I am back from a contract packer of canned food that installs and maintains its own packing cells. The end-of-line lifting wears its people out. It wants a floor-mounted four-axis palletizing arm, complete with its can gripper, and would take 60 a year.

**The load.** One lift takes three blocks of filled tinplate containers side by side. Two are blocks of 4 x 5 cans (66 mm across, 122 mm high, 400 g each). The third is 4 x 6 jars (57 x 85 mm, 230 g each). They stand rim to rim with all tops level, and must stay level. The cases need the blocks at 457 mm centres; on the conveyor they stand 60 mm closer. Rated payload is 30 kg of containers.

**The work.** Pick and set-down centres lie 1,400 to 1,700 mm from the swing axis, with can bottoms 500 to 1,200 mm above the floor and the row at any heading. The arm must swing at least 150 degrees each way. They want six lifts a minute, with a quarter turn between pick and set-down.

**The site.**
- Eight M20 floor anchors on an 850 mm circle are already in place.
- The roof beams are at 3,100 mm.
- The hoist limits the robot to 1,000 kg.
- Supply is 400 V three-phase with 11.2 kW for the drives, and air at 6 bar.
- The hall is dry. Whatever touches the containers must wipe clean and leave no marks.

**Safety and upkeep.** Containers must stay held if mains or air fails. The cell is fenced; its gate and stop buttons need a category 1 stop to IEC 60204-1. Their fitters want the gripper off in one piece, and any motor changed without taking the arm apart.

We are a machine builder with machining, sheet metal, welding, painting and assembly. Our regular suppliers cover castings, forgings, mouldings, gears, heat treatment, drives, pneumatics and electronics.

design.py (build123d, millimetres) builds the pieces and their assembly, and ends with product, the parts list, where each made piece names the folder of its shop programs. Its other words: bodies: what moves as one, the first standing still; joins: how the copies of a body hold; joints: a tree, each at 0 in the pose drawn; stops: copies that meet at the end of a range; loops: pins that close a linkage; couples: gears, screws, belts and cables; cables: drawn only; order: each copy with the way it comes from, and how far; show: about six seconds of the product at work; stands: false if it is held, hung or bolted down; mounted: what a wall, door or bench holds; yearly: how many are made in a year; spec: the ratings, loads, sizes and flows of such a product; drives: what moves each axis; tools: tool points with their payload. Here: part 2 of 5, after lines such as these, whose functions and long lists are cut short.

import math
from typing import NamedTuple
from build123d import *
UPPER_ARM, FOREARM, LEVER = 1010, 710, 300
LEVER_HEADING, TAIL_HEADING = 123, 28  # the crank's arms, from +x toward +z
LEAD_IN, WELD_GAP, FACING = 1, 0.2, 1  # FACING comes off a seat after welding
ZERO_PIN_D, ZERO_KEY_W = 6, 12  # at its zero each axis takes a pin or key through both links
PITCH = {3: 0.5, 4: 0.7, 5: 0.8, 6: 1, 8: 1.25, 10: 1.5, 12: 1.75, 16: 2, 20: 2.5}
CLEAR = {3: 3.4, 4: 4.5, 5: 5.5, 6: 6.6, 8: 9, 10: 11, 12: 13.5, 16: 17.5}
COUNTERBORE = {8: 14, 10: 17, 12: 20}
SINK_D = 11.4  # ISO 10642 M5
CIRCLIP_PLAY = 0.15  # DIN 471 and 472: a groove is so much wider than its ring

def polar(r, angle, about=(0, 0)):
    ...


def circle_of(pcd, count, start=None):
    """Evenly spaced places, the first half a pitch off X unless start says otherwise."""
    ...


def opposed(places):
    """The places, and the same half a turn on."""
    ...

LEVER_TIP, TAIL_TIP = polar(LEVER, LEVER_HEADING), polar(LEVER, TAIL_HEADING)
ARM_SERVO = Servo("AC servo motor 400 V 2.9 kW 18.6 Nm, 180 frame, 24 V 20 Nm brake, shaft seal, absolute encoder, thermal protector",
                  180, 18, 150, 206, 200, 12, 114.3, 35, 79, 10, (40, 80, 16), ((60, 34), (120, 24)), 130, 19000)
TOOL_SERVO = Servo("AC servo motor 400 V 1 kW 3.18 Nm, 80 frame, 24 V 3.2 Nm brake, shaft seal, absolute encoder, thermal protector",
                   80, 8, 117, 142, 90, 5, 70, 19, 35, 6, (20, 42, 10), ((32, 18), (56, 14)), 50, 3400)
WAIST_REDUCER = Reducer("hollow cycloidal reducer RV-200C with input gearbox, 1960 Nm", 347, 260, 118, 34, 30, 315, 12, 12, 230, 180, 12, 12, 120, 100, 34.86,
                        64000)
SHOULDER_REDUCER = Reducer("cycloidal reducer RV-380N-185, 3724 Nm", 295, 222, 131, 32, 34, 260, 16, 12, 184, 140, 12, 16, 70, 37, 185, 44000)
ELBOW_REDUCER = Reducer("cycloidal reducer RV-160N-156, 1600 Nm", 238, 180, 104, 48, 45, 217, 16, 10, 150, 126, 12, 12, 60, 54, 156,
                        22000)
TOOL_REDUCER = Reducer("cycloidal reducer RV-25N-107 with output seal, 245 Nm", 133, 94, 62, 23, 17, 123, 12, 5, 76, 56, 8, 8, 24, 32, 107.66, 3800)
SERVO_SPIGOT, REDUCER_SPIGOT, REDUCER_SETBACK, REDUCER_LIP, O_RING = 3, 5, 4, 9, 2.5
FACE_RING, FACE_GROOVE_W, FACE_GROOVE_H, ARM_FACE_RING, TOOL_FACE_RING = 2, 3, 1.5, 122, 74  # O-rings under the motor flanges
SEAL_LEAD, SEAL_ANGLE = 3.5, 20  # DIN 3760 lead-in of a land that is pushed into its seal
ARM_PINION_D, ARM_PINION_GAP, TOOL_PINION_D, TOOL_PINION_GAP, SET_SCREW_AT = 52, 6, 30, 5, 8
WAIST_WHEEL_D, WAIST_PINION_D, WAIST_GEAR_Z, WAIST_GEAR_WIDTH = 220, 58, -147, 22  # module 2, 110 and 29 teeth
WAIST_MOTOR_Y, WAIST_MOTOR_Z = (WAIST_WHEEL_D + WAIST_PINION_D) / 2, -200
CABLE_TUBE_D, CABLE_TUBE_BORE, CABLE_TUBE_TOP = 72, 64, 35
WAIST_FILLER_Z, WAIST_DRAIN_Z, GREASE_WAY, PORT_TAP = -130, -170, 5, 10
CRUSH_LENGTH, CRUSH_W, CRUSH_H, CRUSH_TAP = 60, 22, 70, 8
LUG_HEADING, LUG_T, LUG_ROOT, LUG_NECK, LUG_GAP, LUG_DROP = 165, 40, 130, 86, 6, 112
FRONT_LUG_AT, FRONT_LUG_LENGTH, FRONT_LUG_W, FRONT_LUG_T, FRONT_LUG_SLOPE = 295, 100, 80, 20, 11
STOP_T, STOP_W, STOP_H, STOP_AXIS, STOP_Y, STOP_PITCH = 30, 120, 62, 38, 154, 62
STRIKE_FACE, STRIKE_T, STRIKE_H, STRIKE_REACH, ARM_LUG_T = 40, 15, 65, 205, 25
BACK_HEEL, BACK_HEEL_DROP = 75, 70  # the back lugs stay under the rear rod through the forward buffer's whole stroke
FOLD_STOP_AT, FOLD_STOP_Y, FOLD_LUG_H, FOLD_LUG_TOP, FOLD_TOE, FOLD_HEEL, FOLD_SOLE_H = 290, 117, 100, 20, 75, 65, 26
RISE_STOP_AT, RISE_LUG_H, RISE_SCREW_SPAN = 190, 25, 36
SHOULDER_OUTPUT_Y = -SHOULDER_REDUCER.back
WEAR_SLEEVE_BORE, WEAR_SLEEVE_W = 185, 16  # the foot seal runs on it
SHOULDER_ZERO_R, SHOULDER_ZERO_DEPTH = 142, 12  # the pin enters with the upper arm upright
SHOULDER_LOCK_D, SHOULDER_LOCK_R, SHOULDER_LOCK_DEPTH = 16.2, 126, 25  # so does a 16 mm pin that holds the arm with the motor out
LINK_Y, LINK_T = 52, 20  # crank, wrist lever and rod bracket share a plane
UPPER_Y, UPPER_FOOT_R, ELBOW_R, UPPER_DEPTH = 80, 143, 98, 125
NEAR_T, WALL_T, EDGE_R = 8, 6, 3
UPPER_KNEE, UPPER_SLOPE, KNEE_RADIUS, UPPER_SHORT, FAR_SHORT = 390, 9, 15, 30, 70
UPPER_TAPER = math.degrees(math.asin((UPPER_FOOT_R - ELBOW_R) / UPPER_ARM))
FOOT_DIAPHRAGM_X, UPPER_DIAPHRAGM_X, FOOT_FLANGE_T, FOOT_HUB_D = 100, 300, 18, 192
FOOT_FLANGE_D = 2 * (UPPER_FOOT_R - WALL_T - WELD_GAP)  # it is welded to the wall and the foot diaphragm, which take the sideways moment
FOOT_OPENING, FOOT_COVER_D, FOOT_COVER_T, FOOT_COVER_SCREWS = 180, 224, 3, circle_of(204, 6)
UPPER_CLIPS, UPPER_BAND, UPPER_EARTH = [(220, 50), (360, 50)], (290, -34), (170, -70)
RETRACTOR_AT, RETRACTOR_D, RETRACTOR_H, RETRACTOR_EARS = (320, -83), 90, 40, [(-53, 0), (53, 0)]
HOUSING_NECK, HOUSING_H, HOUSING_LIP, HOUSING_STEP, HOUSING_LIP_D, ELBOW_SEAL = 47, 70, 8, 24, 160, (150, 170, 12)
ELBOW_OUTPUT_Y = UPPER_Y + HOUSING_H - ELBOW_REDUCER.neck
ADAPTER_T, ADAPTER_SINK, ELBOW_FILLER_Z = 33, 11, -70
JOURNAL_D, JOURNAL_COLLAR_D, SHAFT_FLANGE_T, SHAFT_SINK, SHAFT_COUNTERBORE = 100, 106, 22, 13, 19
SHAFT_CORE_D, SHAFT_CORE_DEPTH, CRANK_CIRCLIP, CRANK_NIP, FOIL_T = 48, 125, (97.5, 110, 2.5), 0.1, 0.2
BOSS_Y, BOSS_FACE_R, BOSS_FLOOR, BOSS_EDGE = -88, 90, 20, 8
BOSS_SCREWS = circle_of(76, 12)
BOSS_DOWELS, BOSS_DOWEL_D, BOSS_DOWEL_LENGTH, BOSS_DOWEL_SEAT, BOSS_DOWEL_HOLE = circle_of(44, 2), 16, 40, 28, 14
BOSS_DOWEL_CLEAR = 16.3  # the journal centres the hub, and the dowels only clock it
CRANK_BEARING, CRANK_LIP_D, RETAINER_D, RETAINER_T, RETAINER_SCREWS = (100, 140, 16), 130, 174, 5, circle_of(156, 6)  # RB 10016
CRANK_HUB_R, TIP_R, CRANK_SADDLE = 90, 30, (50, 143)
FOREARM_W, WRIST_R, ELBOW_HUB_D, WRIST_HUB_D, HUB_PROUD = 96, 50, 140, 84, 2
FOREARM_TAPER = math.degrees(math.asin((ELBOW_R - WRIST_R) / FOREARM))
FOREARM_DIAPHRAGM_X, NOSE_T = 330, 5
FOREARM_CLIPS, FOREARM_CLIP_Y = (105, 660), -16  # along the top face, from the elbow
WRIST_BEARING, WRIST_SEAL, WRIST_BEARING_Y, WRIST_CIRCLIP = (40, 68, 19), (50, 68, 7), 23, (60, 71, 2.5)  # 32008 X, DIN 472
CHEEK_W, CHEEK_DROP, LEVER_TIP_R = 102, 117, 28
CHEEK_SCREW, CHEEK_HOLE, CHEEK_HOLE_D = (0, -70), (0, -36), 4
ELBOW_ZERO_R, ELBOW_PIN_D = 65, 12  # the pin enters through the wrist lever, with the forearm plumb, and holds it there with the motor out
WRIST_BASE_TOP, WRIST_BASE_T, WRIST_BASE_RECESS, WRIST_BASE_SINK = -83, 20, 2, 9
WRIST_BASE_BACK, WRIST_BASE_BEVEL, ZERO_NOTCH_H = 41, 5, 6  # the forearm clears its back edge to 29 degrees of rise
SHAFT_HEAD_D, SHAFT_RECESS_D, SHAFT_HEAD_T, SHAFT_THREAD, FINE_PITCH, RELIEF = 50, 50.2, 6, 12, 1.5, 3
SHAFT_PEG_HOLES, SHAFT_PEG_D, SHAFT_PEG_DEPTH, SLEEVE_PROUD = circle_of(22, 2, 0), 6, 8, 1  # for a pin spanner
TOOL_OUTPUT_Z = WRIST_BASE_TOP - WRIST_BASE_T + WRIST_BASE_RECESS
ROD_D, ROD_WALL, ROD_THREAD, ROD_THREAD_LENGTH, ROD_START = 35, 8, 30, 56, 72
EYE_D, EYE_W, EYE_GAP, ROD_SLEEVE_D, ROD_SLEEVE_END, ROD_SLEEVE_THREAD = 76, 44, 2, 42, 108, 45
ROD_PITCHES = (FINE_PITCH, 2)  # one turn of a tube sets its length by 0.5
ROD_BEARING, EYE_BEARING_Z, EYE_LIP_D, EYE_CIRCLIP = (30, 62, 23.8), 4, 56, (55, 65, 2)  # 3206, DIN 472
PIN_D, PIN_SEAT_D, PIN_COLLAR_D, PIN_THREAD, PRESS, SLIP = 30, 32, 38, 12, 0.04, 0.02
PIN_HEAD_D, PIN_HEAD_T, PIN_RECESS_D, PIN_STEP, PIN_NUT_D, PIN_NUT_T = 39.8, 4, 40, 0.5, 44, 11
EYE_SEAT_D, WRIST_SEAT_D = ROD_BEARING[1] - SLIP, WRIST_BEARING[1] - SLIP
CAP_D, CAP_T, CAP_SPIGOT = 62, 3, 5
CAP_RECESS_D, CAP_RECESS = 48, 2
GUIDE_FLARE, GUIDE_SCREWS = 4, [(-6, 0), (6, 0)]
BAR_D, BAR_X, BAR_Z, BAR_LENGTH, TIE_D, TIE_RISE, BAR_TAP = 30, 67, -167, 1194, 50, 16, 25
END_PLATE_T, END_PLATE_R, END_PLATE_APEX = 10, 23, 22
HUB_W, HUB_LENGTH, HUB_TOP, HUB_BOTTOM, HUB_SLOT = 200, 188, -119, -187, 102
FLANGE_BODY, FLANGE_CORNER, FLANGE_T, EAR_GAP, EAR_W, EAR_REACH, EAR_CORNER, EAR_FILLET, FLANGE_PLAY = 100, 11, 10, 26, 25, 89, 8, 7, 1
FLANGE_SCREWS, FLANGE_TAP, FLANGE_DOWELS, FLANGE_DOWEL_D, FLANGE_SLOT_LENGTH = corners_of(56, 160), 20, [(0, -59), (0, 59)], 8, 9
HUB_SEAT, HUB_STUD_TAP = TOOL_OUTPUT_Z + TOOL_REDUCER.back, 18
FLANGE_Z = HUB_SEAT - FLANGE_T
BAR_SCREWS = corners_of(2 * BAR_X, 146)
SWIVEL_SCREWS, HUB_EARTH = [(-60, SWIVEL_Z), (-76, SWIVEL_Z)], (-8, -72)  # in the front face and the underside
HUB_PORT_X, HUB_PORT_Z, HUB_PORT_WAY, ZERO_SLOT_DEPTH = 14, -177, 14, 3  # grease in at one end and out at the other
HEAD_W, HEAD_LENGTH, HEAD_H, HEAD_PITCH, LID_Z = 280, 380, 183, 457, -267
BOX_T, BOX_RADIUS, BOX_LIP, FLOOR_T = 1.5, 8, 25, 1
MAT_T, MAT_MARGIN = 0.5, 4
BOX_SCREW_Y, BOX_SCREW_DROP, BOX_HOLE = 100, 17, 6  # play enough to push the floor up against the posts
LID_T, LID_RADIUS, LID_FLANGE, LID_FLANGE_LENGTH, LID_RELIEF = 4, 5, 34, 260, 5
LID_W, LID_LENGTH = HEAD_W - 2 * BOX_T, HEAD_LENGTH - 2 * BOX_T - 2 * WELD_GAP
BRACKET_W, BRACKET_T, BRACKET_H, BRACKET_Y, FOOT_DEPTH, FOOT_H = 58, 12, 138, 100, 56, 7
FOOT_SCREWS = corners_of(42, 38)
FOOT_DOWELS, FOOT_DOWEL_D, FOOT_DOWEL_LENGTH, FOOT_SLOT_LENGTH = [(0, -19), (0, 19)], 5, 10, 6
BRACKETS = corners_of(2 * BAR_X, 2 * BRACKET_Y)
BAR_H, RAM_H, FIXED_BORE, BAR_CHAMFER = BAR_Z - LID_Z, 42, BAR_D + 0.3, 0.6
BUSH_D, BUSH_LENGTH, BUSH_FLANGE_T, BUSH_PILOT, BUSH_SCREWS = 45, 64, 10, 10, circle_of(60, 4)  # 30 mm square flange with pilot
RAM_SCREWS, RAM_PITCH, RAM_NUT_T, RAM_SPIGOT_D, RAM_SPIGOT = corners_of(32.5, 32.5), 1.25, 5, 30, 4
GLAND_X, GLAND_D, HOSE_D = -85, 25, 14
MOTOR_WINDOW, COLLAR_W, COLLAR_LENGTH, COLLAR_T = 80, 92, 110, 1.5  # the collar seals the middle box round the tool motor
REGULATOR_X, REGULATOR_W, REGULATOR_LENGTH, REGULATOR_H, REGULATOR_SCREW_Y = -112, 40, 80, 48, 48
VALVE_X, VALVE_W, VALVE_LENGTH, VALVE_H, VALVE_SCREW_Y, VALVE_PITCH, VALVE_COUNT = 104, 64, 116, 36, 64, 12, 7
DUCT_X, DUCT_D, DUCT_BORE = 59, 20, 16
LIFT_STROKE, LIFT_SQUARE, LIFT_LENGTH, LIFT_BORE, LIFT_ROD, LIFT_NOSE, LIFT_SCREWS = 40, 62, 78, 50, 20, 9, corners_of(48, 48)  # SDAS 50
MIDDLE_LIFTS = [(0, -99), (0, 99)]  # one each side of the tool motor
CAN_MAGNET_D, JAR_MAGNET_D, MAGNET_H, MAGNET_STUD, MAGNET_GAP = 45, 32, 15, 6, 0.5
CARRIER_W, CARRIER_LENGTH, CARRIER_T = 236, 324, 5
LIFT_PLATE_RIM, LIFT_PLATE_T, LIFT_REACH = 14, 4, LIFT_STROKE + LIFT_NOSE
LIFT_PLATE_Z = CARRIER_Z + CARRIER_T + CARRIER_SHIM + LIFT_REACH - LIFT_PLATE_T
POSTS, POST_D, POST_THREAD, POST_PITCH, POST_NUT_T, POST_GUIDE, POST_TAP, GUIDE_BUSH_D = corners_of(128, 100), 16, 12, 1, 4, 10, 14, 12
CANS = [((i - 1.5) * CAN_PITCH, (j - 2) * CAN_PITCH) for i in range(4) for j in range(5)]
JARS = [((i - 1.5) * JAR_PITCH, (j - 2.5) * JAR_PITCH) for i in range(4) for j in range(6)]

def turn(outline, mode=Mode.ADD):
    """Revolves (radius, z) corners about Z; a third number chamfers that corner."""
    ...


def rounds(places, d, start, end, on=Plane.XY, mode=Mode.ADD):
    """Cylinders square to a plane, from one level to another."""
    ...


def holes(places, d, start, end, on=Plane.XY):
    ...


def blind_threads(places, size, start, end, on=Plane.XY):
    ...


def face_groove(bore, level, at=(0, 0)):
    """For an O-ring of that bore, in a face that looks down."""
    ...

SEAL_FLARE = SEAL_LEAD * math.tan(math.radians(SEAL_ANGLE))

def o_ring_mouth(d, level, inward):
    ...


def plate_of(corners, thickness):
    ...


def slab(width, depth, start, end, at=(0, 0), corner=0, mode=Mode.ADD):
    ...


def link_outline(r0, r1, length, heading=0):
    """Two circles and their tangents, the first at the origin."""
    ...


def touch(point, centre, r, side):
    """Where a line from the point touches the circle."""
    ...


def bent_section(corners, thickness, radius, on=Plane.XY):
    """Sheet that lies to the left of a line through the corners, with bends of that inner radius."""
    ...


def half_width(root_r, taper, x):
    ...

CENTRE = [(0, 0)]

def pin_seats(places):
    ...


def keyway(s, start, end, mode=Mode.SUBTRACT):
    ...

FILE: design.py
# ================================================================ upper arm: X toward the elbow, z = 0 its near face
UPPER_END, FAR_END = UPPER_ARM - UPPER_SHORT, UPPER_ARM - FAR_SHORT
# The far plate runs out level against the rim of the elbow housing's flange, where the torch has room
FAR_LEVEL, FAR_SCOOP_R = HOUSING_NECK + WALL_T, ELBOW_REDUCER.outside / 2 + WELD_GAP
FAR_KNEE = UPPER_KNEE + (UPPER_DEPTH - FAR_LEVEL) / math.tan(math.radians(UPPER_SLOPE))
FAR_PROFILE = [(FAR_END, FAR_LEVEL), (FAR_KNEE, FAR_LEVEL), (UPPER_KNEE, UPPER_DEPTH), (-UPPER_FOOT_R, UPPER_DEPTH)]
WALL_KNEES = [(x - WALL_T * math.tan(math.radians(UPPER_SLOPE / 2)), z - WALL_T) for x, z in FAR_PROFILE[1:3]]
RETRACTOR_SCREWS = [(RETRACTOR_AT[0] + x, RETRACTOR_AT[1] + y) for x, y in RETRACTOR_EARS]
FAR_PLATE_SCREWS, ARM_ZERO = [*FOOT_COVER_SCREWS, *UPPER_CLIPS, *RETRACTOR_SCREWS, UPPER_BAND, UPPER_EARTH], (SHOULDER_ZERO_R, 0)
ARM_LOCK = (-SHOULDER_LOCK_R, 0)


def make_upper_near_plate():
    with BuildPart() as plate:
        extrude(link_outline(UPPER_FOOT_R, ELBOW_R, UPPER_ARM), NEAR_T)
        fillet(plate.edges().group_by(Axis.Z)[0], EDGE_R)
        split(bisect_by=Plane.YZ.offset(UPPER_END), keep=Keep.BOTTOM)
        holes([(UPPER_ARM, 0)], 2 * (ELBOW_R + WELD_GAP), 0, NEAR_T)
        holes(CENTRE, FOOT_HUB_D + 2 * WELD_GAP, 0, NEAR_T)
        holes([ARM_ZERO], ZERO_PIN_D, 0, NEAR_T)
        holes([ARM_LOCK], SHOULDER_LOCK_D, 0, NEAR_T)
    return plate.part


def make_upper_far_plate():
    with BuildPart() as plate:
        extrude(bent_section(FAR_PROFILE, WALL_T, KNEE_RADIUS, Plane.XZ), UPPER_FOOT_R, both=True)
        extrude(link_outline(UPPER_FOOT_R, ELBOW_R, UPPER_ARM), UPPER_DEPTH, mode=Mode.INTERSECT)
        holes([(UPPER_ARM, 0)], 2 * FAR_SCOOP_R, 0, UPPER_DEPTH)
        holes(CENTRE, FOOT_OPENING, 0, UPPER_DEPTH)
        holes(FAR_PLATE_SCREWS, 6, 0, UPPER_DEPTH)
        holes([ARM_ZERO], ZERO_PIN_D + 1, 0, UPPER_DEPTH)
        holes([ARM_LOCK], SHOULDER_LOCK_D + 1, 0, UPPER_DEPTH)
    return plate.part


def make_front_lug():
    """A wedge on the front wall, over the diaphragm; its face is level at half the buffer's stroke."""
    half, rise = FRONT_LUG_LENGTH / 2, FRONT_LUG_LENGTH / 2 * math.tan(math.radians(FRONT_LUG_SLOPE))
    with BuildPart() as lug:
        with BuildSketch(Plane.XZ):
            Polygon((-half, 0), (half, 0), (half, FRONT_LUG_T + rise), (-half, FRONT_LUG_T - rise), align=None)
        extrude(amount=FRONT_LUG_W / 2, both=True)
    return lug.part


def make_back_lug():
    """X backward and Y up as the strike plate meets its buffers."""
    face = STRIKE_FACE + STRIKE_T
    with BuildPart() as lug:
        with BuildSketch():
            Polygon((face, -STRIKE_REACH), (face + 15, 10 - STRIKE_REACH), (face + BACK_HEEL, -BACK_HEEL_DROP), (face, 0), align=None)
            Circle(UPPER_FOOT_R, mode=Mode.SUBTRACT)
        extrude(amount=ARM_LUG_T)
    return lug.part


def make_strike_plate():
    with BuildPart() as plate:
        slab(STRIKE_T, STRIKE_H, -STOP_W / 2, STOP_W / 2)
    return plate.part


def wall_outline(root_r, tip_r, length, end):
    """A strip round the root's circle and along both tangents, cut square at that distance along them."""
    taper = math.degrees(math.asin((root_r - tip_r) / length))
    with BuildSketch() as outline:
        with BuildLine():
            ends = []
            for r in (root_r, root_r - WALL_T):
                arc = ThreePointArc(polar(r, 90 - taper), (-r, 0), polar(r, taper - 90))
                ends.append([Line(arc @ k, polar(end, way * taper, tuple(arc @ k))) @ 1 for k, way in ((0, -1), (1, 1))])
            for outer, inner in zip(*ends):
                Line(outer, inner)
        make_face()
    return outline.sketch


UPPER_WALL_LENGTH = round(UPPER_ARM * math.cos(math.radians(UPPER_TAPER))) - 34


def make_upper_wall():
    with BuildPart() as wall:
        extrude(Plane.XY.offset(NEAR_T) * wall_outline(UPPER_FOOT_R, ELBOW_R, UPPER_ARM, UPPER_WALL_LENGTH), UPPER_DEPTH - NEAR_T - WALL_T)
        with BuildSketch(Plane.XZ):
            Polygon(*WALL_KNEES[::-1], (UPPER_ARM, HOUSING_NECK), (UPPER_ARM, UPPER_DEPTH - WALL_T), align=None)
        extrude(amount=UPPER_FOOT_R, both=True, mode=Mode.SUBTRACT)
    return wall.part


def diaphragm(width, depth):
    with BuildPart() as plate:
        slab(round(width - 2 * WELD_GAP, 1), depth, 0, WALL_T)
        holes(CENTRE, round(depth / 2), 0, WALL_T)
    return plate.part


UPPER_INSIDE = UPPER_DEPTH - NEAR_T - WALL_T


def upper_diaphragm(x):
    return diaphragm(2 * half_width(UPPER_FOOT_R - WALL_T, UPPER_TAPER, x + WALL_T) + WELD_GAP, UPPER_INSIDE)


def make_upper_diaphragm():
    return upper_diaphragm(UPPER_DIAPHRAGM_X)


def make_foot_diaphragm():
    """It stands across the foot flange."""
    chord = math.ceil(math.sqrt(FOOT_FLANGE_D ** 2 - 4 * FOOT_DIAPHRAGM_X ** 2))
    with BuildPart() as plate:
        add(upper_diaphragm(FOOT_DIAPHRAGM_X))
        slab(chord, 2 * FOOT_FLANGE_T, 0, WALL_T, (0, -UPPER_INSIDE / 2), mode=Mode.SUBTRACT)
    return plate.part


FOOT_LAND, FOOT_HUB = UPPER_Y - SHOULDER_OUTPUT_Y - 0.5, UPPER_Y + NEAR_T - SHOULDER_OUTPUT_Y


def make_foot_flange():
    spigot, land, hub, top = (SHOULDER_REDUCER.recess - SLIP) / 2, (WEAR_SLEEVE_BORE + 2 * PRESS) / 2, FOOT_HUB_D / 2, FOOT_HUB + FOOT_FLANGE_T
    with BuildPart() as flange:
        turn([(0, -REDUCER_SPIGOT), (spigot, -REDUCER_SPIGOT, LEAD_IN), (spigot, 0), (land, 0, LEAD_IN), (land, FOOT_LAND), (hub, FOOT_LAND), (hub, FOOT_HUB),
              (FOOT_FLANGE_D / 2, FOOT_HUB), (FOOT_FLANGE_D / 2, top, LEAD_IN), (0, top)])
        holes(SHOULDER_REDUCER.output_holes, CLEAR[16], 0, top)
        holes([ARM_LOCK], SHOULDER_LOCK_D, FOOT_HUB, top)
    return flange.part


def make_foot_cover():
    with BuildPart() as cover:
        rounds(CENTRE, FOOT_COVER_D, 0, FOOT_COVER_T)
        holes(FOOT_COVER_SCREWS, CLEAR[6], 0, FOOT_COVER_T)
    return cover.part


def make_elbow_housing():
    bore, seat, lip, outside = ELBOW_REDUCER.pilot / 2, ELBOW_SEAL[1] / 2, HOUSING_LIP_D / 2, ELBOW_REDUCER.outside / 2
    with BuildPart() as housing:
        turn([(lip, 0), (ELBOW_R, 0, LEAD_IN), (ELBOW_R, HOUSING_NECK), (outside, HOUSING_NECK), (outside, HOUSING_H), (bore, HOUSING_H),
              (bore, HOUSING_STEP), (seat, HOUSING_STEP, LEAD_IN), (seat, HOUSING_LIP), (lip, HOUSING_LIP)])
        o_ring_mouth(ELBOW_REDUCER.pilot, HOUSING_H, -1)
        holes(ELBOW_REDUCER.case_holes, ELBOW_REDUCER.case_bolt, HOUSING_NECK, HOUSING_H)
    return housing.part


ADAPTER_RECESS = ELBOW_REDUCER.length + ELBOW_REDUCER.back + 1


def make_motor_adapter():
    outside, pilot, bore, floor = ELBOW_REDUCER.outside / 2, ELBOW_REDUCER.pilot / 2, ARM_SERVO.pilot / 2, ADAPTER_T - ADAPTER_RECESS
    with BuildPart() as adapter:
        turn([(bore, 0, LEAD_IN), (outside, 0, 0.5), (outside, ADAPTER_T, 0.5), (pilot, ADAPTER_T), (pilot, floor), (bore, floor)])
        o_ring_mouth(ELBOW_REDUCER.pilot, ADAPTER_T, -1)
        holes(ELBOW_REDUCER.case_holes, CLEAR[10], 0, ADAPTER_T)
        holes(ELBOW_REDUCER.case_holes, COUNTERBORE[10], 0, ADAPTER_SINK)
        holes(ARM_SERVO.holes, ARM_SERVO.bolt, 0, ADAPTER_T)
        face_groove(ARM_FACE_RING, 0)
    return adapter.part


# ================================================================ elbow and forearm
# The boss screws close one face only: the hub's floor on the shaft's end, with a friction foil that holds 5500 Nm.
# The crank's inner ring is pressed on against the collar and has a circlip; the retainer nips the outer ring.
JOURNAL_START = ELBOW_OUTPUT_Y - LINK_Y - LINK_T - CRANK_NIP
JOURNAL_GROOVE, JOURNAL_END = JOURNAL_START + CRANK_BEARING[2], ELBOW_OUTPUT_Y - BOSS_Y - BOSS_FLOOR - FOIL_T
BOSS_TAP = 20


def make_elbow_shaft():
    spigot, flange, seat, journal = (ELBOW_REDUCER.recess - SLIP) / 2, ELBOW_SEAL[0] / 2, (JOURNAL_D + SLIP) / 2, (JOURNAL_D - SLIP) / 2
    core, floor, groove, beyond = SHAFT_CORE_D / 2, SHAFT_CORE_DEPTH - REDUCER_SPIGOT, CRANK_CIRCLIP[0] / 2, JOURNAL_GROOVE + CRANK_CIRCLIP[2] + CIRCLIP_PLAY
    with BuildPart() as shaft:
        turn([(0, floor), (core, floor), (core, -REDUCER_SPIGOT), (spigot, -REDUCER_SPIGOT, LEAD_IN), (spigot, 0), (flange - SEAL_FLARE, 0),
              (flange, SEAL_LEAD), (flange, SHAFT_FLANGE_T, 0.5),
              (JOURNAL_COLLAR_D / 2, SHAFT_FLANGE_T), (JOURNAL_COLLAR_D / 2, JOURNAL_START), (seat, JOURNAL_START),
              (seat, JOURNAL_GROOVE), (groove, JOURNAL_GROOVE), (groove, beyond), (journal, beyond), (journal, JOURNAL_END, LEAD_IN), (0, JOURNAL_END)])
        holes(ELBOW_REDUCER.output_holes, CLEAR[12], 0, SHAFT_FLANGE_T)
        holes(ELBOW_REDUCER.output_holes, SHAFT_COUNTERBORE, SHAFT_FLANGE_T - SHAFT_SINK, SHAFT_FLANGE_T)
        blind_threads(BOSS_SCREWS, 8, JOURNAL_END, JOURNAL_END - BOSS_TAP)
        holes(BOSS_DOWELS, BOSS_DOWEL_D - SLIP, JOURNAL_END, JOURNAL_END - BOSS_DOWEL_SEAT)
    return shaft.part

def make_bell_crank():
    with BuildPart() as crank:
        with BuildSketch() as outline:
            for heading in (LEVER_HEADING, TAIL_HEADING):
                add(link_outline(CRANK_HUB_R, TIP_R, LEVER, heading))
            Polygon((0, 0), TAIL_TIP, touch(CRANK_SADDLE, TAIL_TIP, TIP_R, -1), CRANK_SADDLE, touch(CRANK_SADDLE, LEVER_TIP, TIP_R, 1), LEVER_TIP, align=None)
            fillet(outline.vertices().sort_by_distance(CRANK_SADDLE)[0], TIP_R)
        extrude(amount=LINK_T)
        pin_seats([LEVER_TIP, TAIL_TIP])
        holes(CENTRE, CRANK_LIP_D, 0, LINK_T)
        holes(CENTRE, CRANK_BEARING[1] + SLIP, 0, CRANK_BEARING[2] - CRANK_NIP)
        holes(RETAINER_SCREWS, 5, 0, LINK_T)
    return crank.part


def make_fold_lug():
    """X toward the upper arm, Y out from the forearm's far face. Its sole reaches from wall to wall, across the diaphragm."""
    return plate_of([(-FOLD_HEEL, 0), (FOLD_TOE, 0), (FOLD_TOE, FOLD_SOLE_H), (0, FOLD_SOLE_H), (0, FOLD_LUG_H), (-FOLD_LUG_TOP, FOLD_LUG_H),
                     (-FOLD_HEEL, FOLD_SOLE_H)], LUG_T)


RISE_SCREWS = [(side * RISE_SCREW_SPAN / 2, 0) for side in (-1, 1)]


def make_rise_lug():
    with BuildPart() as lug:
        slab(CRUSH_LENGTH, RISE_LUG_H, -STOP_T, 0)
        holes(RISE_SCREWS, CLEAR[5], -STOP_T, 0)
    return lug.part


def make_bearing_retainer():
    with BuildPart() as retainer:
        rounds(CENTRE, RETAINER_D, -RETAINER_T, 0)
        holes(CENTRE, CRANK_LIP_D, -RETAINER_T, 0)
        with Locations(*RETAINER_SCREWS):
            CounterSinkHole(CLEAR[5] / 2, SINK_D / 2, counter_sink_angle=90)
    return retainer.part


FOREARM_INSIDE = FOREARM_W - 2 * WALL_T
FOREARM_FLANK = FOREARM * math.cos(math.radians(FOREARM_TAPER))
FOREARM_TOP = Plane((*polar(ELBOW_R, 90 - FOREARM_TAPER), 0), x_dir=(*polar(1, -FOREARM_TAPER), 0), z_dir=(*polar(1, 90 - FOREARM_TAPER), 0))
FOREARM_GUIDES = [(x, -FOREARM_CLIP_Y) for x in FOREARM_CLIPS]
FOREARM_CLIP_HOLES = [(x + u, y + v) for x, y in FOREARM_GUIDES for u, v in GUIDE_SCREWS]


def make_forearm_plate():
    with BuildPart() as plate:
        extrude(link_outline(ELBOW_R, WRIST_R, FOREARM), WALL_T)
        fillet(plate.edges().group_by(Axis.Z)[-1], EDGE_R)
        holes(CENTRE, ELBOW_HUB_D + 2 * WELD_GAP, 0, WALL_T)
        holes([(FOREARM, 0)], WRIST_HUB_D + 2 * WELD_GAP, 0, WALL_T)
        holes([(FOREARM - ELBOW_ZERO_R, 0)], ELBOW_PIN_D, 0, WALL_T)
    return plate.part


def make_forearm_wall():
    with BuildPart() as wall:
        extrude(wall_outline(ELBOW_R, WRIST_R, FOREARM, FOREARM_FLANK), FOREARM_INSIDE / 2, both=True)
        holes(FOREARM_CLIP_HOLES, 5, 0, -WALL_T, FOREARM_TOP)
    return wall.part


def make_forearm_nose():
    with BuildPart() as nose:
        with BuildSketch(Plane.XZ):
            with Locations((WRIST_R - NOSE_T / 2, 0)):
                Rectangle(NOSE_T, FOREARM_INSIDE)
        revolve(axis=Axis.Z, revolution_arc=180 - 2 * FOREARM_TAPER)
    return nose.part


def make_forearm_diaphragm():
    return diaphragm(2 * half_width(ELBOW_R - WALL_T, FOREARM_TAPER, FOREARM_DIAPHRAGM_X + WALL_T) + WELD_GAP, FOREARM_INSIDE)


HUB_NOSE_Y = FOREARM_W / 2 + HUB_PROUD


def make_elbow_hub():
    side, floor, bore = FOREARM_W / 2, BOSS_Y + BOSS_FLOOR, JOURNAL_D / 2
    with BuildPart() as hub:
        turn([(0, BOSS_Y), (BOSS_FACE_R, BOSS_Y), (ELBOW_R - EDGE_R, -side), (ELBOW_HUB_D / 2, -side), (ELBOW_HUB_D / 2, HUB_NOSE_Y, LEAD_IN),
              (bore, HUB_NOSE_Y, LEAD_IN), (bore, floor), (0, floor)])
        fillet(hub.edges().group_by(Axis.Z)[0], BOSS_EDGE)
        holes(BOSS_SCREWS, CLEAR[8], BOSS_Y, floor)
        holes(BOSS_DOWELS, BOSS_DOWEL_CLEAR, floor, floor - BOSS_DOWEL_HOLE)
    return hub.part


def make_wrist_hub():
    end, seat, groove, inner = FOREARM_W / 2 + HUB_PROUD, WRIST_SEAT_D / 2, WRIST_CIRCLIP[1] / 2, WRIST_BEARING_Y - WRIST_CIRCLIP[2]
    outer = WRIST_BEARING_Y + CIRCLIP_PLAY
    half = [(seat, inner), (groove, inner), (groove, outer), (seat, outer), (seat, end, LEAD_IN), (WRIST_HUB_D / 2, end, LEAD_IN)]
    with BuildPart() as hub:
        turn([(r, -z, *edge) for r, z, *edge in half] + half[::-1])
    return hub.part


# ================================================================ wrist
def wrist_cheek_outline():
    with BuildSketch() as outline:
        Circle(CHEEK_W / 2)
        Rectangle(CHEEK_W, CHEEK_DROP, align=(Align.CENTER, Align.MAX))
    return outline.sketch


def make_wrist_cheek():
    with BuildPart() as cheek:
        extrude(wrist_cheek_outline(), LINK_T)
        holes(CENTRE, WRIST_BEARING[0], 0, LINK_T)
        holes(CENTRE, SHAFT_RECESS_D, LINK_T - SHAFT_HEAD_T, LINK_T)
        holes([CHEEK_SCREW], 10, 0, LINK_T)
        holes([CHEEK_HOLE], CHEEK_HOLE_D, 0, LINK_T)
    return cheek.part


def make_wrist_lever():
    with BuildPart() as lever:
        with BuildSketch():
            add(wrist_cheek_outline())
            add(link_outline(CHEEK_W / 2, LEVER_TIP_R, LEVER, LEVER_HEADING))
            with Locations((0, -CHEEK_DROP)):
                Rectangle(ZERO_KEY_W, 2 * ZERO_NOTCH_H, mode=Mode.SUBTRACT)
        extrude(amount=LINK_T)
        holes(CENTRE, WRIST_SEAL[0], 0, LINK_T)
        pin_seats([LEVER_TIP])
        holes([(0, ELBOW_ZERO_R)], ELBOW_PIN_D, 0, LINK_T)
    return lever.part


def make_wrist_base():
    with BuildPart() as base:
        slab(CHEEK_W / 2 + WRIST_BASE_BACK, 2 * LINK_Y, 0, WRIST_BASE_T, ((WRIST_BASE_BACK - CHEEK_W / 2) / 2, 0))
        chamfer(base.edges().group_by(Axis.Z)[-1].sort_by(Axis.X)[-1], WRIST_BASE_BEVEL)
        holes(CENTRE, TOOL_REDUCER.output, 0, WRIST_BASE_RECESS)
        holes(TOOL_REDUCER.output_holes, CLEAR[8], 0, WRIST_BASE_T)
        holes(TOOL_REDUCER.output_holes, COUNTERBORE[8], WRIST_BASE_T - WRIST_BASE_SINK, WRIST_BASE_T)
    return base.part


WRIST_SPAN = 2 * (LINK_Y + LINK_T) + SLEEVE_PROUD


def relief_depth(pitch):
    return 0.8 * pitch


def thread_start(d, at, seat, pitch=FINE_PITCH):
    """The corners from a seat of that diameter through a relief groove to a fine thread that begins at that level."""
    root = d / 2 - relief_depth(pitch)
    return [(seat / 2, at - RELIEF), (root, at - RELIEF), (root, at), (d / 2, at)]


def make_wrist_shaft():
    d, end = WRIST_BEARING[0], WRIST_SPAN + SHAFT_THREAD
    with BuildPart() as shaft:
        turn([(0, 0), (SHAFT_HEAD_D / 2, 0, 0.5), (SHAFT_HEAD_D / 2, SHAFT_HEAD_T), ((d - SLIP) / 2, SHAFT_HEAD_T), *thread_start(d, WRIST_SPAN, d - SLIP),
              (d / 2, end, LEAD_IN), (0, end)])
        holes(SHAFT_PEG_HOLES, SHAFT_PEG_D, end - SHAFT_PEG_DEPTH, end)
    return shaft.part


SPACER_Y = WRIST_BEARING_Y + WRIST_BEARING[2]


def seal_land(length):
    bore, outside = WRIST_BEARING[0] / 2, (WRIST_SEAL[0] - SLIP) / 2
    with BuildPart() as land:
        turn([(bore, 0, 0.5), (outside, 0, 0.5), (outside, length), (bore, length)])
    return land.part


def make_wrist_spacer():
    return seal_land(LINK_Y - SPACER_Y)


def make_wrist_sleeve():
    """Slides in the lever, so that the lock nut sets the bearings' preload whatever the fork's width."""
    return seal_land(LINK_Y + LINK_T + SLEEVE_PROUD - SPACER_Y)


# ================================================================ levelling rods
def rod(centres):
    length, bore = centres - 2 * ROD_START, ROD_D / 2 - ROD_WALL
    first, second = ([(bore, 0), (ROD_THREAD / 2, 0, LEAD_IN), *[(r, ROD_THREAD_LENGTH - z) for r, z in thread_start(ROD_THREAD, 0, ROD_D, pitch)[::-1]]]
                     for pitch in ROD_PITCHES)
    with BuildPart() as tube:
        turn(first + [(r, length - z, *edge) for r, z, *edge in second[::-1]])
    return tube.part


def make_front_rod():
    return rod(FOREARM)


def make_rear_rod():
    return rod(UPPER_ARM)


EYE_LIP_Z = EYE_BEARING_Z + ROD_BEARING[2]


def make_rod_eye():
    seat, root, groove = EYE_SEAT_D / 2, EYE_CIRCLIP[1] / 2, EYE_BEARING_Z - EYE_CIRCLIP[2] - CIRCLIP_PLAY
    with BuildPart() as eye:
        turn([(seat, 0, 0.5), (EYE_D / 2, 0, LEAD_IN), (EYE_D / 2, EYE_W, LEAD_IN), (EYE_LIP_D / 2, EYE_W, 0.5), (EYE_LIP_D / 2, EYE_LIP_Z), (seat, EYE_LIP_Z),
              (seat, EYE_BEARING_Z), (root, EYE_BEARING_Z), (root, groove), (seat, groove)])
    return eye.part


ROD_SLEEVE_START = 31


def rod_sleeve(pitch):
    core, step = (ROD_THREAD - pitch) / 2, ROD_SLEEVE_END - ROD_SLEEVE_THREAD
    with BuildPart() as sleeve:
        turn([(core, ROD_SLEEVE_START), (ROD_SLEEVE_D / 2, ROD_SLEEVE_START), (ROD_SLEEVE_D / 2, ROD_SLEEVE_END, LEAD_IN), (ROD_THREAD / 2, ROD_SLEEVE_END),
              (ROD_THREAD / 2, step), (core, step)])
        holes(CENTRE, EYE_D, -ROD_SLEEVE_D, ROD_SLEEVE_D, Plane.XZ)
    return sleeve.part


def make_rod_sleeve():
    return rod_sleeve(ROD_PITCHES[0])


def make_coarse_rod_sleeve():
    return rod_sleeve(ROD_PITCHES[1])


PIN_COLLAR = EYE_GAP + EYE_BEARING_Z
PIN_NUT_Z = PIN_COLLAR + ROD_BEARING[2]


def make_rod_pin():
    """Pressed in up to its head; the nut clamps bearing."""
    seat, head, end = (PIN_SEAT_D + PRESS) / 2, PIN_HEAD_T - LINK_T, PIN_NUT_Z + PIN_THREAD
    with BuildPart() as pin:
        turn([(0, -LINK_T), (PIN_HEAD_D / 2, -LINK_T), (PIN_HEAD_D / 2, head), (seat, head), (seat, -PIN_STEP, 0.5), (PIN_D / 2, -PIN_STEP),
              *thread_start(PIN_D, PIN_NUT_Z, PIN_D), (PIN_D / 2, end, LEAD_IN), (0, end)])
    return pin.part


def make_pin_spacer():
    return ring(PIN_D + 0.1, PIN_COLLAR_D, 0, PIN_COLLAR)


def make_eye_cap():
    spigot, floor = (EYE_LIP_D + 2 * PRESS) / 2, CAP_RECESS - CAP_SPIGOT
    with BuildPart() as cap:
        turn([(0, floor), (CAP_RECESS_D / 2, floor), (CAP_RECESS_D / 2, -CAP_SPIGOT), (spigot, -CAP_SPIGOT, 0.5), (spigot, 0), (CAP_D / 2, 0),
              (CAP_D / 2, CAP_T, 2), (0, CAP_T)])
        holes(CENTRE, 6, -CAP_SPIGOT, CAP_T)  # a screw in it jacks the cap off against the pin
    return cap.part


# ================================================================ tool
HUB_BRACKET_SCREWS = [(side * BAR_X + x, BAR_Z + z) for side in (-1, 1) for x, z in BUSH_SCREWS[:2]]
HUB_POCKET_Z, HUB_TAP, BAR_FIT = TOOL_OUTPUT_Z - TOOL_REDUCER.length - 1, 12, 0.1


def flange_outline():
    """The reducer's seat and the four ears."""
    with BuildSketch() as outline:
        Circle(TOOL_REDUCER.outside / 2)
        with GridLocations(EAR_GAP + EAR_W, 0, 2, 1):
            RectangleRounded(EAR_W, 2 * EAR_REACH, EAR_CORNER)
        fillet(outline.vertices().filter_by(lambda v: EAR_W < abs(v.Y) < TOOL_REDUCER.outside / 2), EAR_FILLET)
    return outline.sketch


def flange_room():
    with BuildSketch() as room:
        add(flange_outline())
        offset(amount=FLANGE_PLAY)
    return room.sketch


def make_tool_flange():
    """The near hub block's dowel places the gripper. The far one's stands in a slot, which takes up the blocks' distance on the bars."""
    with BuildPart() as flange:
        slab(FLANGE_BODY, FLANGE_BODY, HUB_BOTTOM, FLANGE_Z, corner=FLANGE_CORNER)
        extrude(Plane.XY.offset(FLANGE_Z) * flange_outline(), FLANGE_T)
        holes(CENTRE, TOOL_REDUCER.pilot, HUB_POCKET_Z, HUB_SEAT)
        o_ring_mouth(TOOL_REDUCER.pilot, HUB_SEAT, -1)
        holes(CENTRE, TOOL_SERVO.pilot, HUB_BOTTOM, HUB_POCKET_Z)
        face_groove(TOOL_FACE_RING, HUB_BOTTOM)
        for side in (-1, 1):
            holes([(side * HUB_PORT_X, HUB_PORT_Z)], 8, side * FLANGE_BODY / 2, side * (FLANGE_BODY / 2 - PORT_TAP), Plane.XZ)
            holes([(side * HUB_PORT_X, HUB_PORT_Z)], 8 - PITCH[8], side * FLANGE_BODY / 2, 0, Plane.XZ)
        blind_threads(TOOL_REDUCER.case_holes, 5, HUB_SEAT, HUB_SEAT - HUB_TAP)
        blind_threads(TOOL_SERVO.holes, 5, HUB_BOTTOM, HUB_BOTTOM + HUB_TAP)
        holes(FLANGE_SCREWS, CLEAR[8], FLANGE_Z, HUB_SEAT)
        holes(FLANGE_DOWELS[:1], FLANGE_DOWEL_D + SLIP, FLANGE_Z, HUB_SEAT)
        with BuildSketch(Plane.XY.offset(FLANGE_Z)):
            with Locations(FLANGE_DOWELS[1]):
                SlotOverall(FLANGE_SLOT_LENGTH, FLANGE_DOWEL_D + SLIP, rotation=90)
        extrude(amount=FLANGE_T, mode=Mode.SUBTRACT)
    return flange.part


def make_hub_block():
    """The near one of the two that hold the gripper's bars."""
    inner, outer = HUB_SLOT / 2, HUB_LENGTH / 2
    with BuildPart() as block:
        slab(HUB_W, outer - inner, HUB_BOTTOM, HUB_TOP, (0, -(inner + outer) / 2))
        extrude(Plane.XY.offset(FLANGE_Z) * flange_room(), HUB_TOP - FLANGE_Z, mode=Mode.SUBTRACT)
        slab(ZERO_KEY_W, HUB_LENGTH, HUB_TOP - ZERO_SLOT_DEPTH, HUB_TOP, mode=Mode.SUBTRACT)
        blind_threads(FLANGE_SCREWS[2:], 8, FLANGE_Z, FLANGE_Z - FLANGE_TAP)
        holes(FLANGE_DOWELS[:1], FLANGE_DOWEL_D - SLIP, FLANGE_Z, FLANGE_Z - HUB_TAP)
        holes([(-BAR_X, BAR_Z), (BAR_X, BAR_Z)], BAR_D + BAR_FIT, inner, outer, Plane.XZ)
        holes(BAR_SCREWS[2:], 8, BAR_Z, HUB_TOP)
        holes([(HUB_PORT_X, HUB_PORT_Z)], HUB_PORT_WAY, inner, outer, Plane.XZ)
        blind_threads([(0, BAR_Z + TIE_RISE)], 12, outer, outer - HUB_STUD_TAP, Plane.XZ)
        blind_threads(HUB_BRACKET_SCREWS, 6, outer, outer - HUB_TAP, Plane.XZ)
        blind_threads([HUB_EARTH], 6, HUB_BOTTOM, HUB_BOTTOM + HUB_TAP)
        blind_threads(SWIVEL_SCREWS, 6, -HUB_W / 2, HUB_TAP - HUB_W / 2, Plane.YZ)
    return block.part


TIE_LENGTH = (BAR_LENGTH - HUB_LENGTH) / 2  # all four bars are faced to length: each end plate seats on three of them


def bar(d, length, lead_in=0):
    with BuildPart() as piece:
        rounds(CENTRE, d, 0, length)
        if lead_in:
            chamfer(piece.edges().filter_by(GeomType.CIRCLE), lead_in)
        blind_threads(CENTRE, 12, 0, BAR_TAP)
        blind_threads(CENTRE, 12, length, length - BAR_TAP)
    return piece.part


def make_guide_bar():
    return bar(BAR_D, BAR_LENGTH, BAR_CHAMFER)


def make_tie_bar():
    return bar(TIE_D, TIE_LENGTH)


END_PLATE_HOLES = [(-BAR_X, 0), (BAR_X, 0), (0, TIE_RISE)]


def make_end_plate():
    with BuildPart() as plate:
        with BuildSketch():
            Polygon(*END_PLATE_HOLES[:2], (0, END_PLATE_APEX), align=None)
            offset(amount=END_PLATE_R)
        extrude(amount=END_PLATE_T)
        holes(END_PLATE_HOLES, CLEAR[12], 0, END_PLATE_T)
    return plate.part


def head_bracket(foot_holes, upright_holes):
    """Both are lists of (places, diameter)."""
    with BuildPart() as bracket:
        slab(BRACKET_W, FOOT_DEPTH, 0, FOOT_H)
        slab(BRACKET_W, BRACKET_T, FOOT_H, BRACKET_H)
        for places, d in foot_holes:
            holes(places, d, 0, FOOT_H)
        for places, d in upright_holes:
            holes(places, d, -BRACKET_T / 2, BRACKET_T / 2, Plane.XZ)
    return bracket.part


BRACKET_BUSH_SCREWS, BRACKET_RAM_SCREWS = [(x, BAR_H + z) for x, z in BUSH_SCREWS], [(x, RAM_H + z) for x, z in RAM_SCREWS]


def make_slide_bracket():
    """One dowel places it. The other stands in a slot that points at the first, and only keeps it square to the bar."""
    with BuildPart() as bracket:
        add(head_bracket([(FOOT_SCREWS, CLEAR[5]), (FOOT_DOWELS[:1], FOOT_DOWEL_D + SLIP)],
                         [([(0, BAR_H)], BUSH_D + SLIP), (BRACKET_BUSH_SCREWS, CLEAR[6]), ([(0, RAM_H)], CLEAR[10])]))
        with BuildSketch():
            with Locations(FOOT_DOWELS[1]):
                SlotOverall(FOOT_SLOT_LENGTH, FOOT_DOWEL_D + SLIP, rotation=90)
        extrude(amount=FOOT_H, mode=Mode.SUBTRACT)
    return bracket.part


def make_fixed_bracket():
    """The middle lid is screwed to it from below."""
    return head_bracket([(FOOT_SCREWS, 5)], [([(0, BAR_H), (0, RAM_H)], FIXED_BORE), (BRACKET_BUSH_SCREWS[:2] + BRACKET_RAM_SCREWS, CLEAR[6])])


LID_DOWELS = [(x + u, y + v) for x, y in BRACKETS for u, v in FOOT_DOWELS]
LID_FOOT_SCREWS = [(x + u, y + v) for x, y in BRACKETS for u, v in FOOT_SCREWS]
BOX_SCREWS = [(side * BOX_SCREW_Y, -BOX_SCREW_DROP) for side in (-1, 1)]
LID_PROFILE = [(LID_W / 2, -LID_FLANGE), (LID_W / 2, 0), (-LID_W / 2, 0), (-LID_W / 2, -LID_FLANGE)]
LID_NOTCH = LID_RADIUS + LID_T + LID_RELIEF
VALVE_SCREWS = [(x, side * y) for x, y in ((VALVE_X, VALVE_SCREW_Y), (REGULATOR_X, REGULATOR_SCREW_Y)) for side in (-1, 1)]


def lid_top():
    with BuildSketch() as top:
        RectangleRounded(LID_W - 2 * WELD_GAP, LID_LENGTH, BOX_RADIUS)
        with GridLocations(LID_W, 0, 2, 1):
            Rectangle(2 * LID_NOTCH, LID_FLANGE_LENGTH + 2 * LID_RELIEF, mode=Mode.SUBTRACT)
    return top.sketch


def lid(middle):
    with BuildPart() as plate:
        extrude(lid_top(), -LID_T)
        extrude(bent_section(LID_PROFILE, LID_T, LID_RADIUS, Plane.XZ), LID_FLANGE_LENGTH / 2, both=True)
        holes(BOX_SCREWS, 5, -LID_W / 2, LID_W / 2, Plane.YZ)
        holes(LID_FOOT_SCREWS, CLEAR[5] if middle else 5, -LID_T, 0)
        holes(POSTS, CLEAR[6], -LID_T, 0)
        if middle:
            slab(MOTOR_WINDOW, MOTOR_WINDOW, -LID_T, 0, corner=LID_T, mode=Mode.SUBTRACT)
            holes([(DUCT_X, 0)], DUCT_D, -LID_T, 0)
            holes(VALVE_SCREWS, 5, -LID_T, 0)
        else:
            holes([(GLAND_X, 0)], GLAND_D, -LID_T, 0)
            holes(LID_DOWELS, FOOT_DOWEL_D - SLIP, -LID_T, 0)
    return plate.part


def make_outer_lid():
    return lid(middle=False)


def make_middle_lid():
    return lid(middle=True)


def make_motor_collar():
    with BuildPart() as collar:
        slab(COLLAR_W, COLLAR_LENGTH, 0, COLLAR_T, corner=BOX_RADIUS)
        extrude(servo_section(TOOL_SERVO), COLLAR_T, mode=Mode.SUBTRACT)
    return collar.part


BOX_PROFILE = [(HEAD_W / 2 - BOX_LIP - 0.1, HEAD_LENGTH / 2), (-HEAD_W / 2, HEAD_LENGTH / 2), (-HEAD_W / 2, -HEAD_LENGTH / 2),
               (BOX_LIP - HEAD_W / 2, -HEAD_LENGTH / 2)]


def make_box_wall():
    with BuildPart() as wall:
        extrude(bent_section(BOX_PROFILE, BOX_T, BOX_RADIUS), HEAD_H, dir=(0, 0, -1))
        holes(BOX_SCREWS, BOX_HOLE, -HEAD_W / 2, 0, Plane.YZ)
    return wall.part


def make_box_floor():
    with BuildPart() as floor:
        slab(HEAD_W - 2 * BOX_T - 0.1, HEAD_LENGTH - 2 * BOX_T - 0.1, 0, FLOOR_T, corner=BOX_RADIUS)
    return floor.part


def make_grip_mat():
    with BuildPart() as mat:
        slab(HEAD_W - 2 * MAT_MARGIN, HEAD_LENGTH - 2 * MAT_MARGIN, 0, MAT_T, corner=BOX_RADIUS)
    return mat.part


# The posts stand on the floor: they set the magnets' gap, and back the floor while the magnets pull away.
POST_SHOULDER, POST_NUT_END, POST_END = LIFT_PLATE_Z + LIFT_PLATE_T, LIFT_PLATE_Z - POST_NUT_T, FLOOR_T - HEAD_H
POST_RELIEF, POST_HOLE, LIFT_ROD_HOLE = 2, POST_THREAD + 0.4, LIFT_ROD + 4


def make_guide_post():
    guide, root = (POST_GUIDE - 2 * SLIP) / 2, POST_THREAD / 2 - relief_depth(POST_PITCH)
    with BuildPart() as post:
        turn([(0, POST_END), (guide, POST_END, 0.5), (guide, POST_NUT_END), (POST_THREAD / 2, POST_NUT_END, 0.5),
              (POST_THREAD / 2, POST_SHOULDER - POST_RELIEF), (root, POST_SHOULDER - POST_RELIEF),
              (root, POST_SHOULDER), (POST_D / 2, POST_SHOULDER), (POST_D / 2, -LID_T, 0.5), (0, -LID_T)])
        blind_threads(CENTRE, 6, -LID_T, -LID_T - POST_TAP)
    return post.part


def lift_screws(cylinders):
    return [(x + u, y + v) for x, y in cylinders for u, v in LIFT_SCREWS]


def lift_plate(cylinders, corners):
    with BuildPart() as plate:
        with BuildSketch():
            Polygon(*corners, align=None)
            offset(amount=LIFT_PLATE_RIM)
        extrude(amount=LIFT_PLATE_T)
        holes(POSTS, POST_HOLE, 0, LIFT_PLATE_T)
        holes(lift_screws(cylinders), CLEAR[8], 0, LIFT_PLATE_T)
        holes(cylinders, LIFT_ROD_HOLE, 0, LIFT_PLATE_T)
    return plate.part


def make_lift_plate():
    return lift_plate(CENTRE, POSTS)


def make_middle_lift_plate():
    return lift_plate(MIDDLE_LIFTS, opposed([POSTS[0], *lift_screws(MIDDLE_LIFTS[1:])[:2], POSTS[1]]))


def carrier(magnets, cylinders):
    with BuildPart() as plate:
        slab(CARRIER_W, CARRIER_LENGTH, 0, CARRIER_T, corner=18)
        holes(magnets, MAGNET_STUD, 0, CARRIER_T)
        holes(POSTS, GUIDE_BUSH_D, 0, CARRIER_T)
        holes(cylinders, CLEAR[10], 0, CARRIER_T)
    return plate.part


def make_can_carrier():
    return carrier(CANS, CENTRE + MIDDLE_LIFTS)


def make_jar_carrier():
    return carrier(JARS, CENTRE)


# ================================================================ bought parts
def servo_section(s):
    """The body, with room for the flange's screws at its corners."""
    with BuildSketch() as section:
        Rectangle(s.side, s.side)
        Circle(s.pcd * 0.53, mode=Mode.INTERSECT)
        with Locations(*circle_of(s.pcd * 1.1, 4)):
            Circle(s.pcd * 0.115, mode=Mode.SUBTRACT)
    return section.sketch


def make_servo_housing(s):
    stator_d, _, _, _, _ = s.inside
    bore, outside, wide = s.bearing
    side, cap, rear = s.side, round(s.square * 0.42), -s.body
    with BuildPart() as housing:
        extrude(servo_section(s), rear)
        for k in range(3):  # cooling grooves on the three free sides
            with Locations(Rot(0, 0, 90 * k) * Pos(0, side / 2, -s.flange - s.body * 0.26)):
                with GridLocations(s.square / 9, 0, 5, 1):
                    Box(s.square / 20, s.square / 36, s.body * 0.48, mode=Mode.SUBTRACT)
        for level in (rear * 0.74, rear * 0.88):  # seams of the brake's housing and the end shield
            with Locations((0, 0, level)):
                with PolarLocations(side / 2, 4):
                    Box(s.square / 60, side, s.square / 90, mode=Mode.SUBTRACT)
        slab(s.square, s.square, -s.flange, 0, corner=s.square / 9)
        holes(s.holes, CLEAR[s.bolt], -s.flange, 0)
        rounds(CENTRE, s.pilot - SLIP, 0, SERVO_SPIGOT)
        turn([(0, rear), (cap * 0.72, rear), (cap * 0.72, rear - s.square / 15, 2), (cap / 2, rear - s.square / 15), (cap / 2 - 1, -s.length, cap / 12),
              (0, -s.length)])
        rounds(circle_of(cap * 1.22, 4), s.square / 22, rear, rear - s.square / 12)
        rounds(circle_of(s.square * 0.86, 4), s.square / 18, rear, rear - 2)
        for back, d in s.plugs:
            rounds([(0, -back)], d, side / 2, s.plug_tip, Plane.YZ)
            rounds([(0, -back)], d + 4, s.plug_tip - d / 2, s.plug_tip - d / 6, Plane.YZ)
        turn([(0, SERVO_SPIGOT), (bore / 2 + 0.5, SERVO_SPIGOT), (bore / 2 + 0.5, -3), (outside / 2, -3), (outside / 2, -3 - wide), (stator_d / 2, -3 - wide),
              (stator_d / 2, rear + wide),
              (outside / 2, rear + wide), (outside / 2, rear), (cap / 2 - 4, rear), (cap / 2 - 4, -s.length + 5), (0, -s.length + 5)], Mode.SUBTRACT)
    return housing.part


def ring(bore, outside, start, end):
    with BuildPart() as piece:
        rounds(CENTRE, outside, start, end)
        holes(CENTRE, bore, start, end)
    return piece.part


def make_servo_stator(s):
    outside, bore, front, rear, _ = s.inside
    return ring(bore, outside, rear, front)

def make_servo_brake(s):
    return ring(s.bearing[0] + 7, s.inside[0] - 2, s.bearing[2] - s.body, s.bearing[2] + s.inside[4] - s.body)


def make_servo_encoder(s):
    return ring(s.key + 0.2, round(s.square * 0.42) - 8, 5 - s.length, -s.body - 6)


def make_servo_bearing(s):
    return ring(s.bearing[0] + 0.1, s.bearing[1], 0, s.bearing[2])


def make_servo_rotor(s):
    _, bore, front, rear, _ = s.inside
    seat, collar, core, wide = s.bearing[0] / 2, s.bearing[0] / 2 + 3, bore / 2 - 0.6, s.bearing[2]
    with BuildPart() as rotor:
        turn([(0, s.shaft_length), (s.shaft / 2, s.shaft_length, LEAD_IN), (s.shaft / 2, SERVO_SPIGOT), (seat, SERVO_SPIGOT), (seat, -3.05 - wide),
              (collar, -3.05 - wide), (collar, front), (core, front),
              (core, rear), (collar, rear), (collar, wide + 0.05 - s.body), (seat, wide + 0.05 - s.body), (seat, -s.body), (s.key / 2, -s.body),
              (s.key / 2, 8 - s.length), (0, 8 - s.length)])
        keyway(s, 10, s.shaft_length - 5, Mode.ADD)
    return rotor.part


def o_ring_levels(r):
    """On the pilot behind the flange, and on the one in front where a seal's housing sits on it."""
    return [r.back - 6] + [8 - r.neck] * (r is not TOOL_REDUCER)


def make_reducer_case(r):
    pilot, lip, seat, pins = (r.pilot - SLIP) / 2, r.output / 2 + 0.2, r.pilot / 2 - 4, r.output / 2 + 2
    (upper, lower), wide = r.bearing_levels, r.bearing_width
    with BuildPart() as case:
        turn([(lip, -REDUCER_SETBACK), (pilot, -REDUCER_SETBACK, LEAD_IN), (pilot, -r.neck), (r.outside / 2, -r.neck), (r.outside / 2, r.back), (pilot, r.back),
              (pilot, -r.length, LEAD_IN), (lip, -r.length),
              (lip, lower), (seat, lower), (seat, lower + wide), (pins, lower + wide), (pins, upper), (seat, upper), (seat, upper + wide), (lip, upper + wide)])
        if r is WAIST_REDUCER:
            holes(r.case_holes, r.case_bolt, r.back, -r.neck)
            gearbox(r)
        else:
            holes(r.case_holes, CLEAR[r.case_bolt], r.back, -r.neck)
            for groove in o_ring_levels(r):
                turn([(pilot - 2, groove - 1.7), (pilot, groove - 1.7), (pilot, groove + 1.7), (pilot - 2, groove + 1.7)], Mode.SUBTRACT)
        if r is ELBOW_REDUCER:
            for side in (-1, 1):
                holes([(0, ELBOW_FILLER_Z)], 12, side * r.outside / 2, side * (r.outside / 2 - PORT_TAP), Plane.YZ)
                holes([(0, ELBOW_FILLER_Z)], GREASE_WAY, side * r.outside / 2, 0, Plane.YZ)
    return case.part


GEARBOX_D, GEARBOX_NECK_D = WAIST_REDUCER.pilot - 10, ARM_SERVO.pilot + 16
WAIST_PORTS = [(GEARBOX_D / 2, 0, WAIST_FILLER_Z), (GEARBOX_NECK_D / 2, WAIST_MOTOR_Y, WAIST_DRAIN_Z)]


def gearbox(r):
    """The waist reducer's input stage, with the motor's seat and the cable tube."""
    motor, floor, seat = (0, WAIST_MOTOR_Y), WAIST_GEAR_Z - 0.1, WAIST_MOTOR_Z + 20
    rounds(CENTRE, GEARBOX_D, floor - 8, -r.length)
    rounds([motor], GEARBOX_NECK_D, seat, -r.length)
    rounds([motor], WAIST_PINION_D + 20, -r.length, 6 - r.length)
    slab(ARM_SERVO.square, ARM_SERVO.square, WAIST_MOTOR_Z, seat, motor, 20)
    holes(CENTRE, r.output + 0.4, floor, 7 - r.length)
    holes([motor], WAIST_PINION_D + 6, WAIST_MOTOR_Z, -r.length - 1)
    holes([motor], ARM_SERVO.pilot, WAIST_MOTOR_Z, WAIST_MOTOR_Z + SERVO_SPIGOT + 1)
    holes([(x, y + WAIST_MOTOR_Y) for x, y in ARM_SERVO.holes], ARM_SERVO.bolt, WAIST_MOTOR_Z, seat)
    face_groove(ARM_FACE_RING, WAIST_MOTOR_Z, motor)
    for x, y, z in WAIST_PORTS:
        holes([(y, z)], 10, x, x - PORT_TAP, Plane.YZ)
        holes([(y, z)], GREASE_WAY, x, WAIST_PINION_D / 2, Plane.YZ)
    rounds(CENTRE, CABLE_TUBE_D, floor, CABLE_TUBE_TOP)
    rounds(CENTRE, CABLE_TUBE_D + 6, -19.9, -17)
    holes(CENTRE, CABLE_TUBE_BORE, floor - 8, CABLE_TUBE_TOP)


def make_reducer_output(r):
    (upper, lower), seat = r.bearing_levels, r.output / 2 - 3.05
    top = upper + r.bearing_width + 0.05
    with BuildPart() as output:
        turn([(0, -REDUCER_SPIGOT - 1), (r.recess / 2, -REDUCER_SPIGOT - 1), (r.recess / 2, 0, 0.5), (r.output / 2 - SLIP, 0, 0.5), (r.output / 2 - SLIP, top),
              (seat, top), (seat, lower - 0.05),
              (r.output / 2, lower - 0.05), (r.output / 2, -r.length), (0, -r.length)])
        holes(CENTRE, r.bore, -r.length, 0 if r is WAIST_REDUCER else -REDUCER_LIP - 1)
        holes(r.output_holes, r.output_bolt, 0, -2 * r.output_bolt)
    return output.part


def make_reducer_bearing(r):
    return ring(r.output - 6, r.pilot - 8, 0, r.bearing_width)


def make_centre_gear():
    sleeve, top = WAIST_REDUCER.bore / 2 - 0.1, -WAIST_REDUCER.length - 0.1
    with BuildPart() as gear:
        turn([(CABLE_TUBE_D / 2 + 0.1, WAIST_GEAR_Z), (WAIST_WHEEL_D / 2 - 0.1, WAIST_GEAR_Z), (WAIST_WHEEL_D / 2 - 0.1, WAIST_GEAR_Z + WAIST_GEAR_WIDTH),
              (sleeve + 6, WAIST_GEAR_Z + WAIST_GEAR_WIDTH),
              (sleeve + 6, top), (sleeve, top), (sleeve, -20), (CABLE_TUBE_D / 2 + 0.1, -20)])
    return gear.part


def hub_pinion(s, hub_d, gap, gear_d, gear_from, gear_to, screw):
    """An input gear whose hub is keyed on the servo's shaft, in the servo's frame."""
    with BuildPart() as pinion:
        rounds(CENTRE, hub_d, gap, s.shaft_length + (0 if gear_d > hub_d else 3) - 1)
        rounds(CENTRE, gear_d, gear_from, gear_to)
        holes(CENTRE, s.shaft, gap, s.shaft_length)
        keyway(s, gap, s.shaft_length - 2)
        holes([(0, gap + SET_SCREW_AT)], screw, 0, -hub_d / 2, Plane.YZ)
    return pinion.part


ELBOW_MOTOR_Z = ELBOW_REDUCER.back - ADAPTER_T
TOOL_MOTOR_Z = HUB_BOTTOM - TOOL_OUTPUT_Z


def make_waist_pinion():
    return hub_pinion(ARM_SERVO, ARM_PINION_D, ARM_PINION_GAP, WAIST_PINION_D - 0.2, WAIST_GEAR_Z - WAIST_MOTOR_Z,
                      WAIST_GEAR_Z + WAIST_GEAR_WIDTH + 2 - WAIST_MOTOR_Z, 8)


def make_elbow_pinion():
    return hub_pinion(ARM_SERVO, ARM_PINION_D, ARM_PINION_GAP, 30, ARM_SERVO.shaft_length, -ELBOW_MOTOR_Z - 14, 8)


def make_tool_pinion():
    return hub_pinion(TOOL_SERVO, TOOL_PINION_D, TOOL_PINION_GAP, 16, TOOL_SERVO.shaft_length, -TOOL_MOTOR_Z - 14, 5)
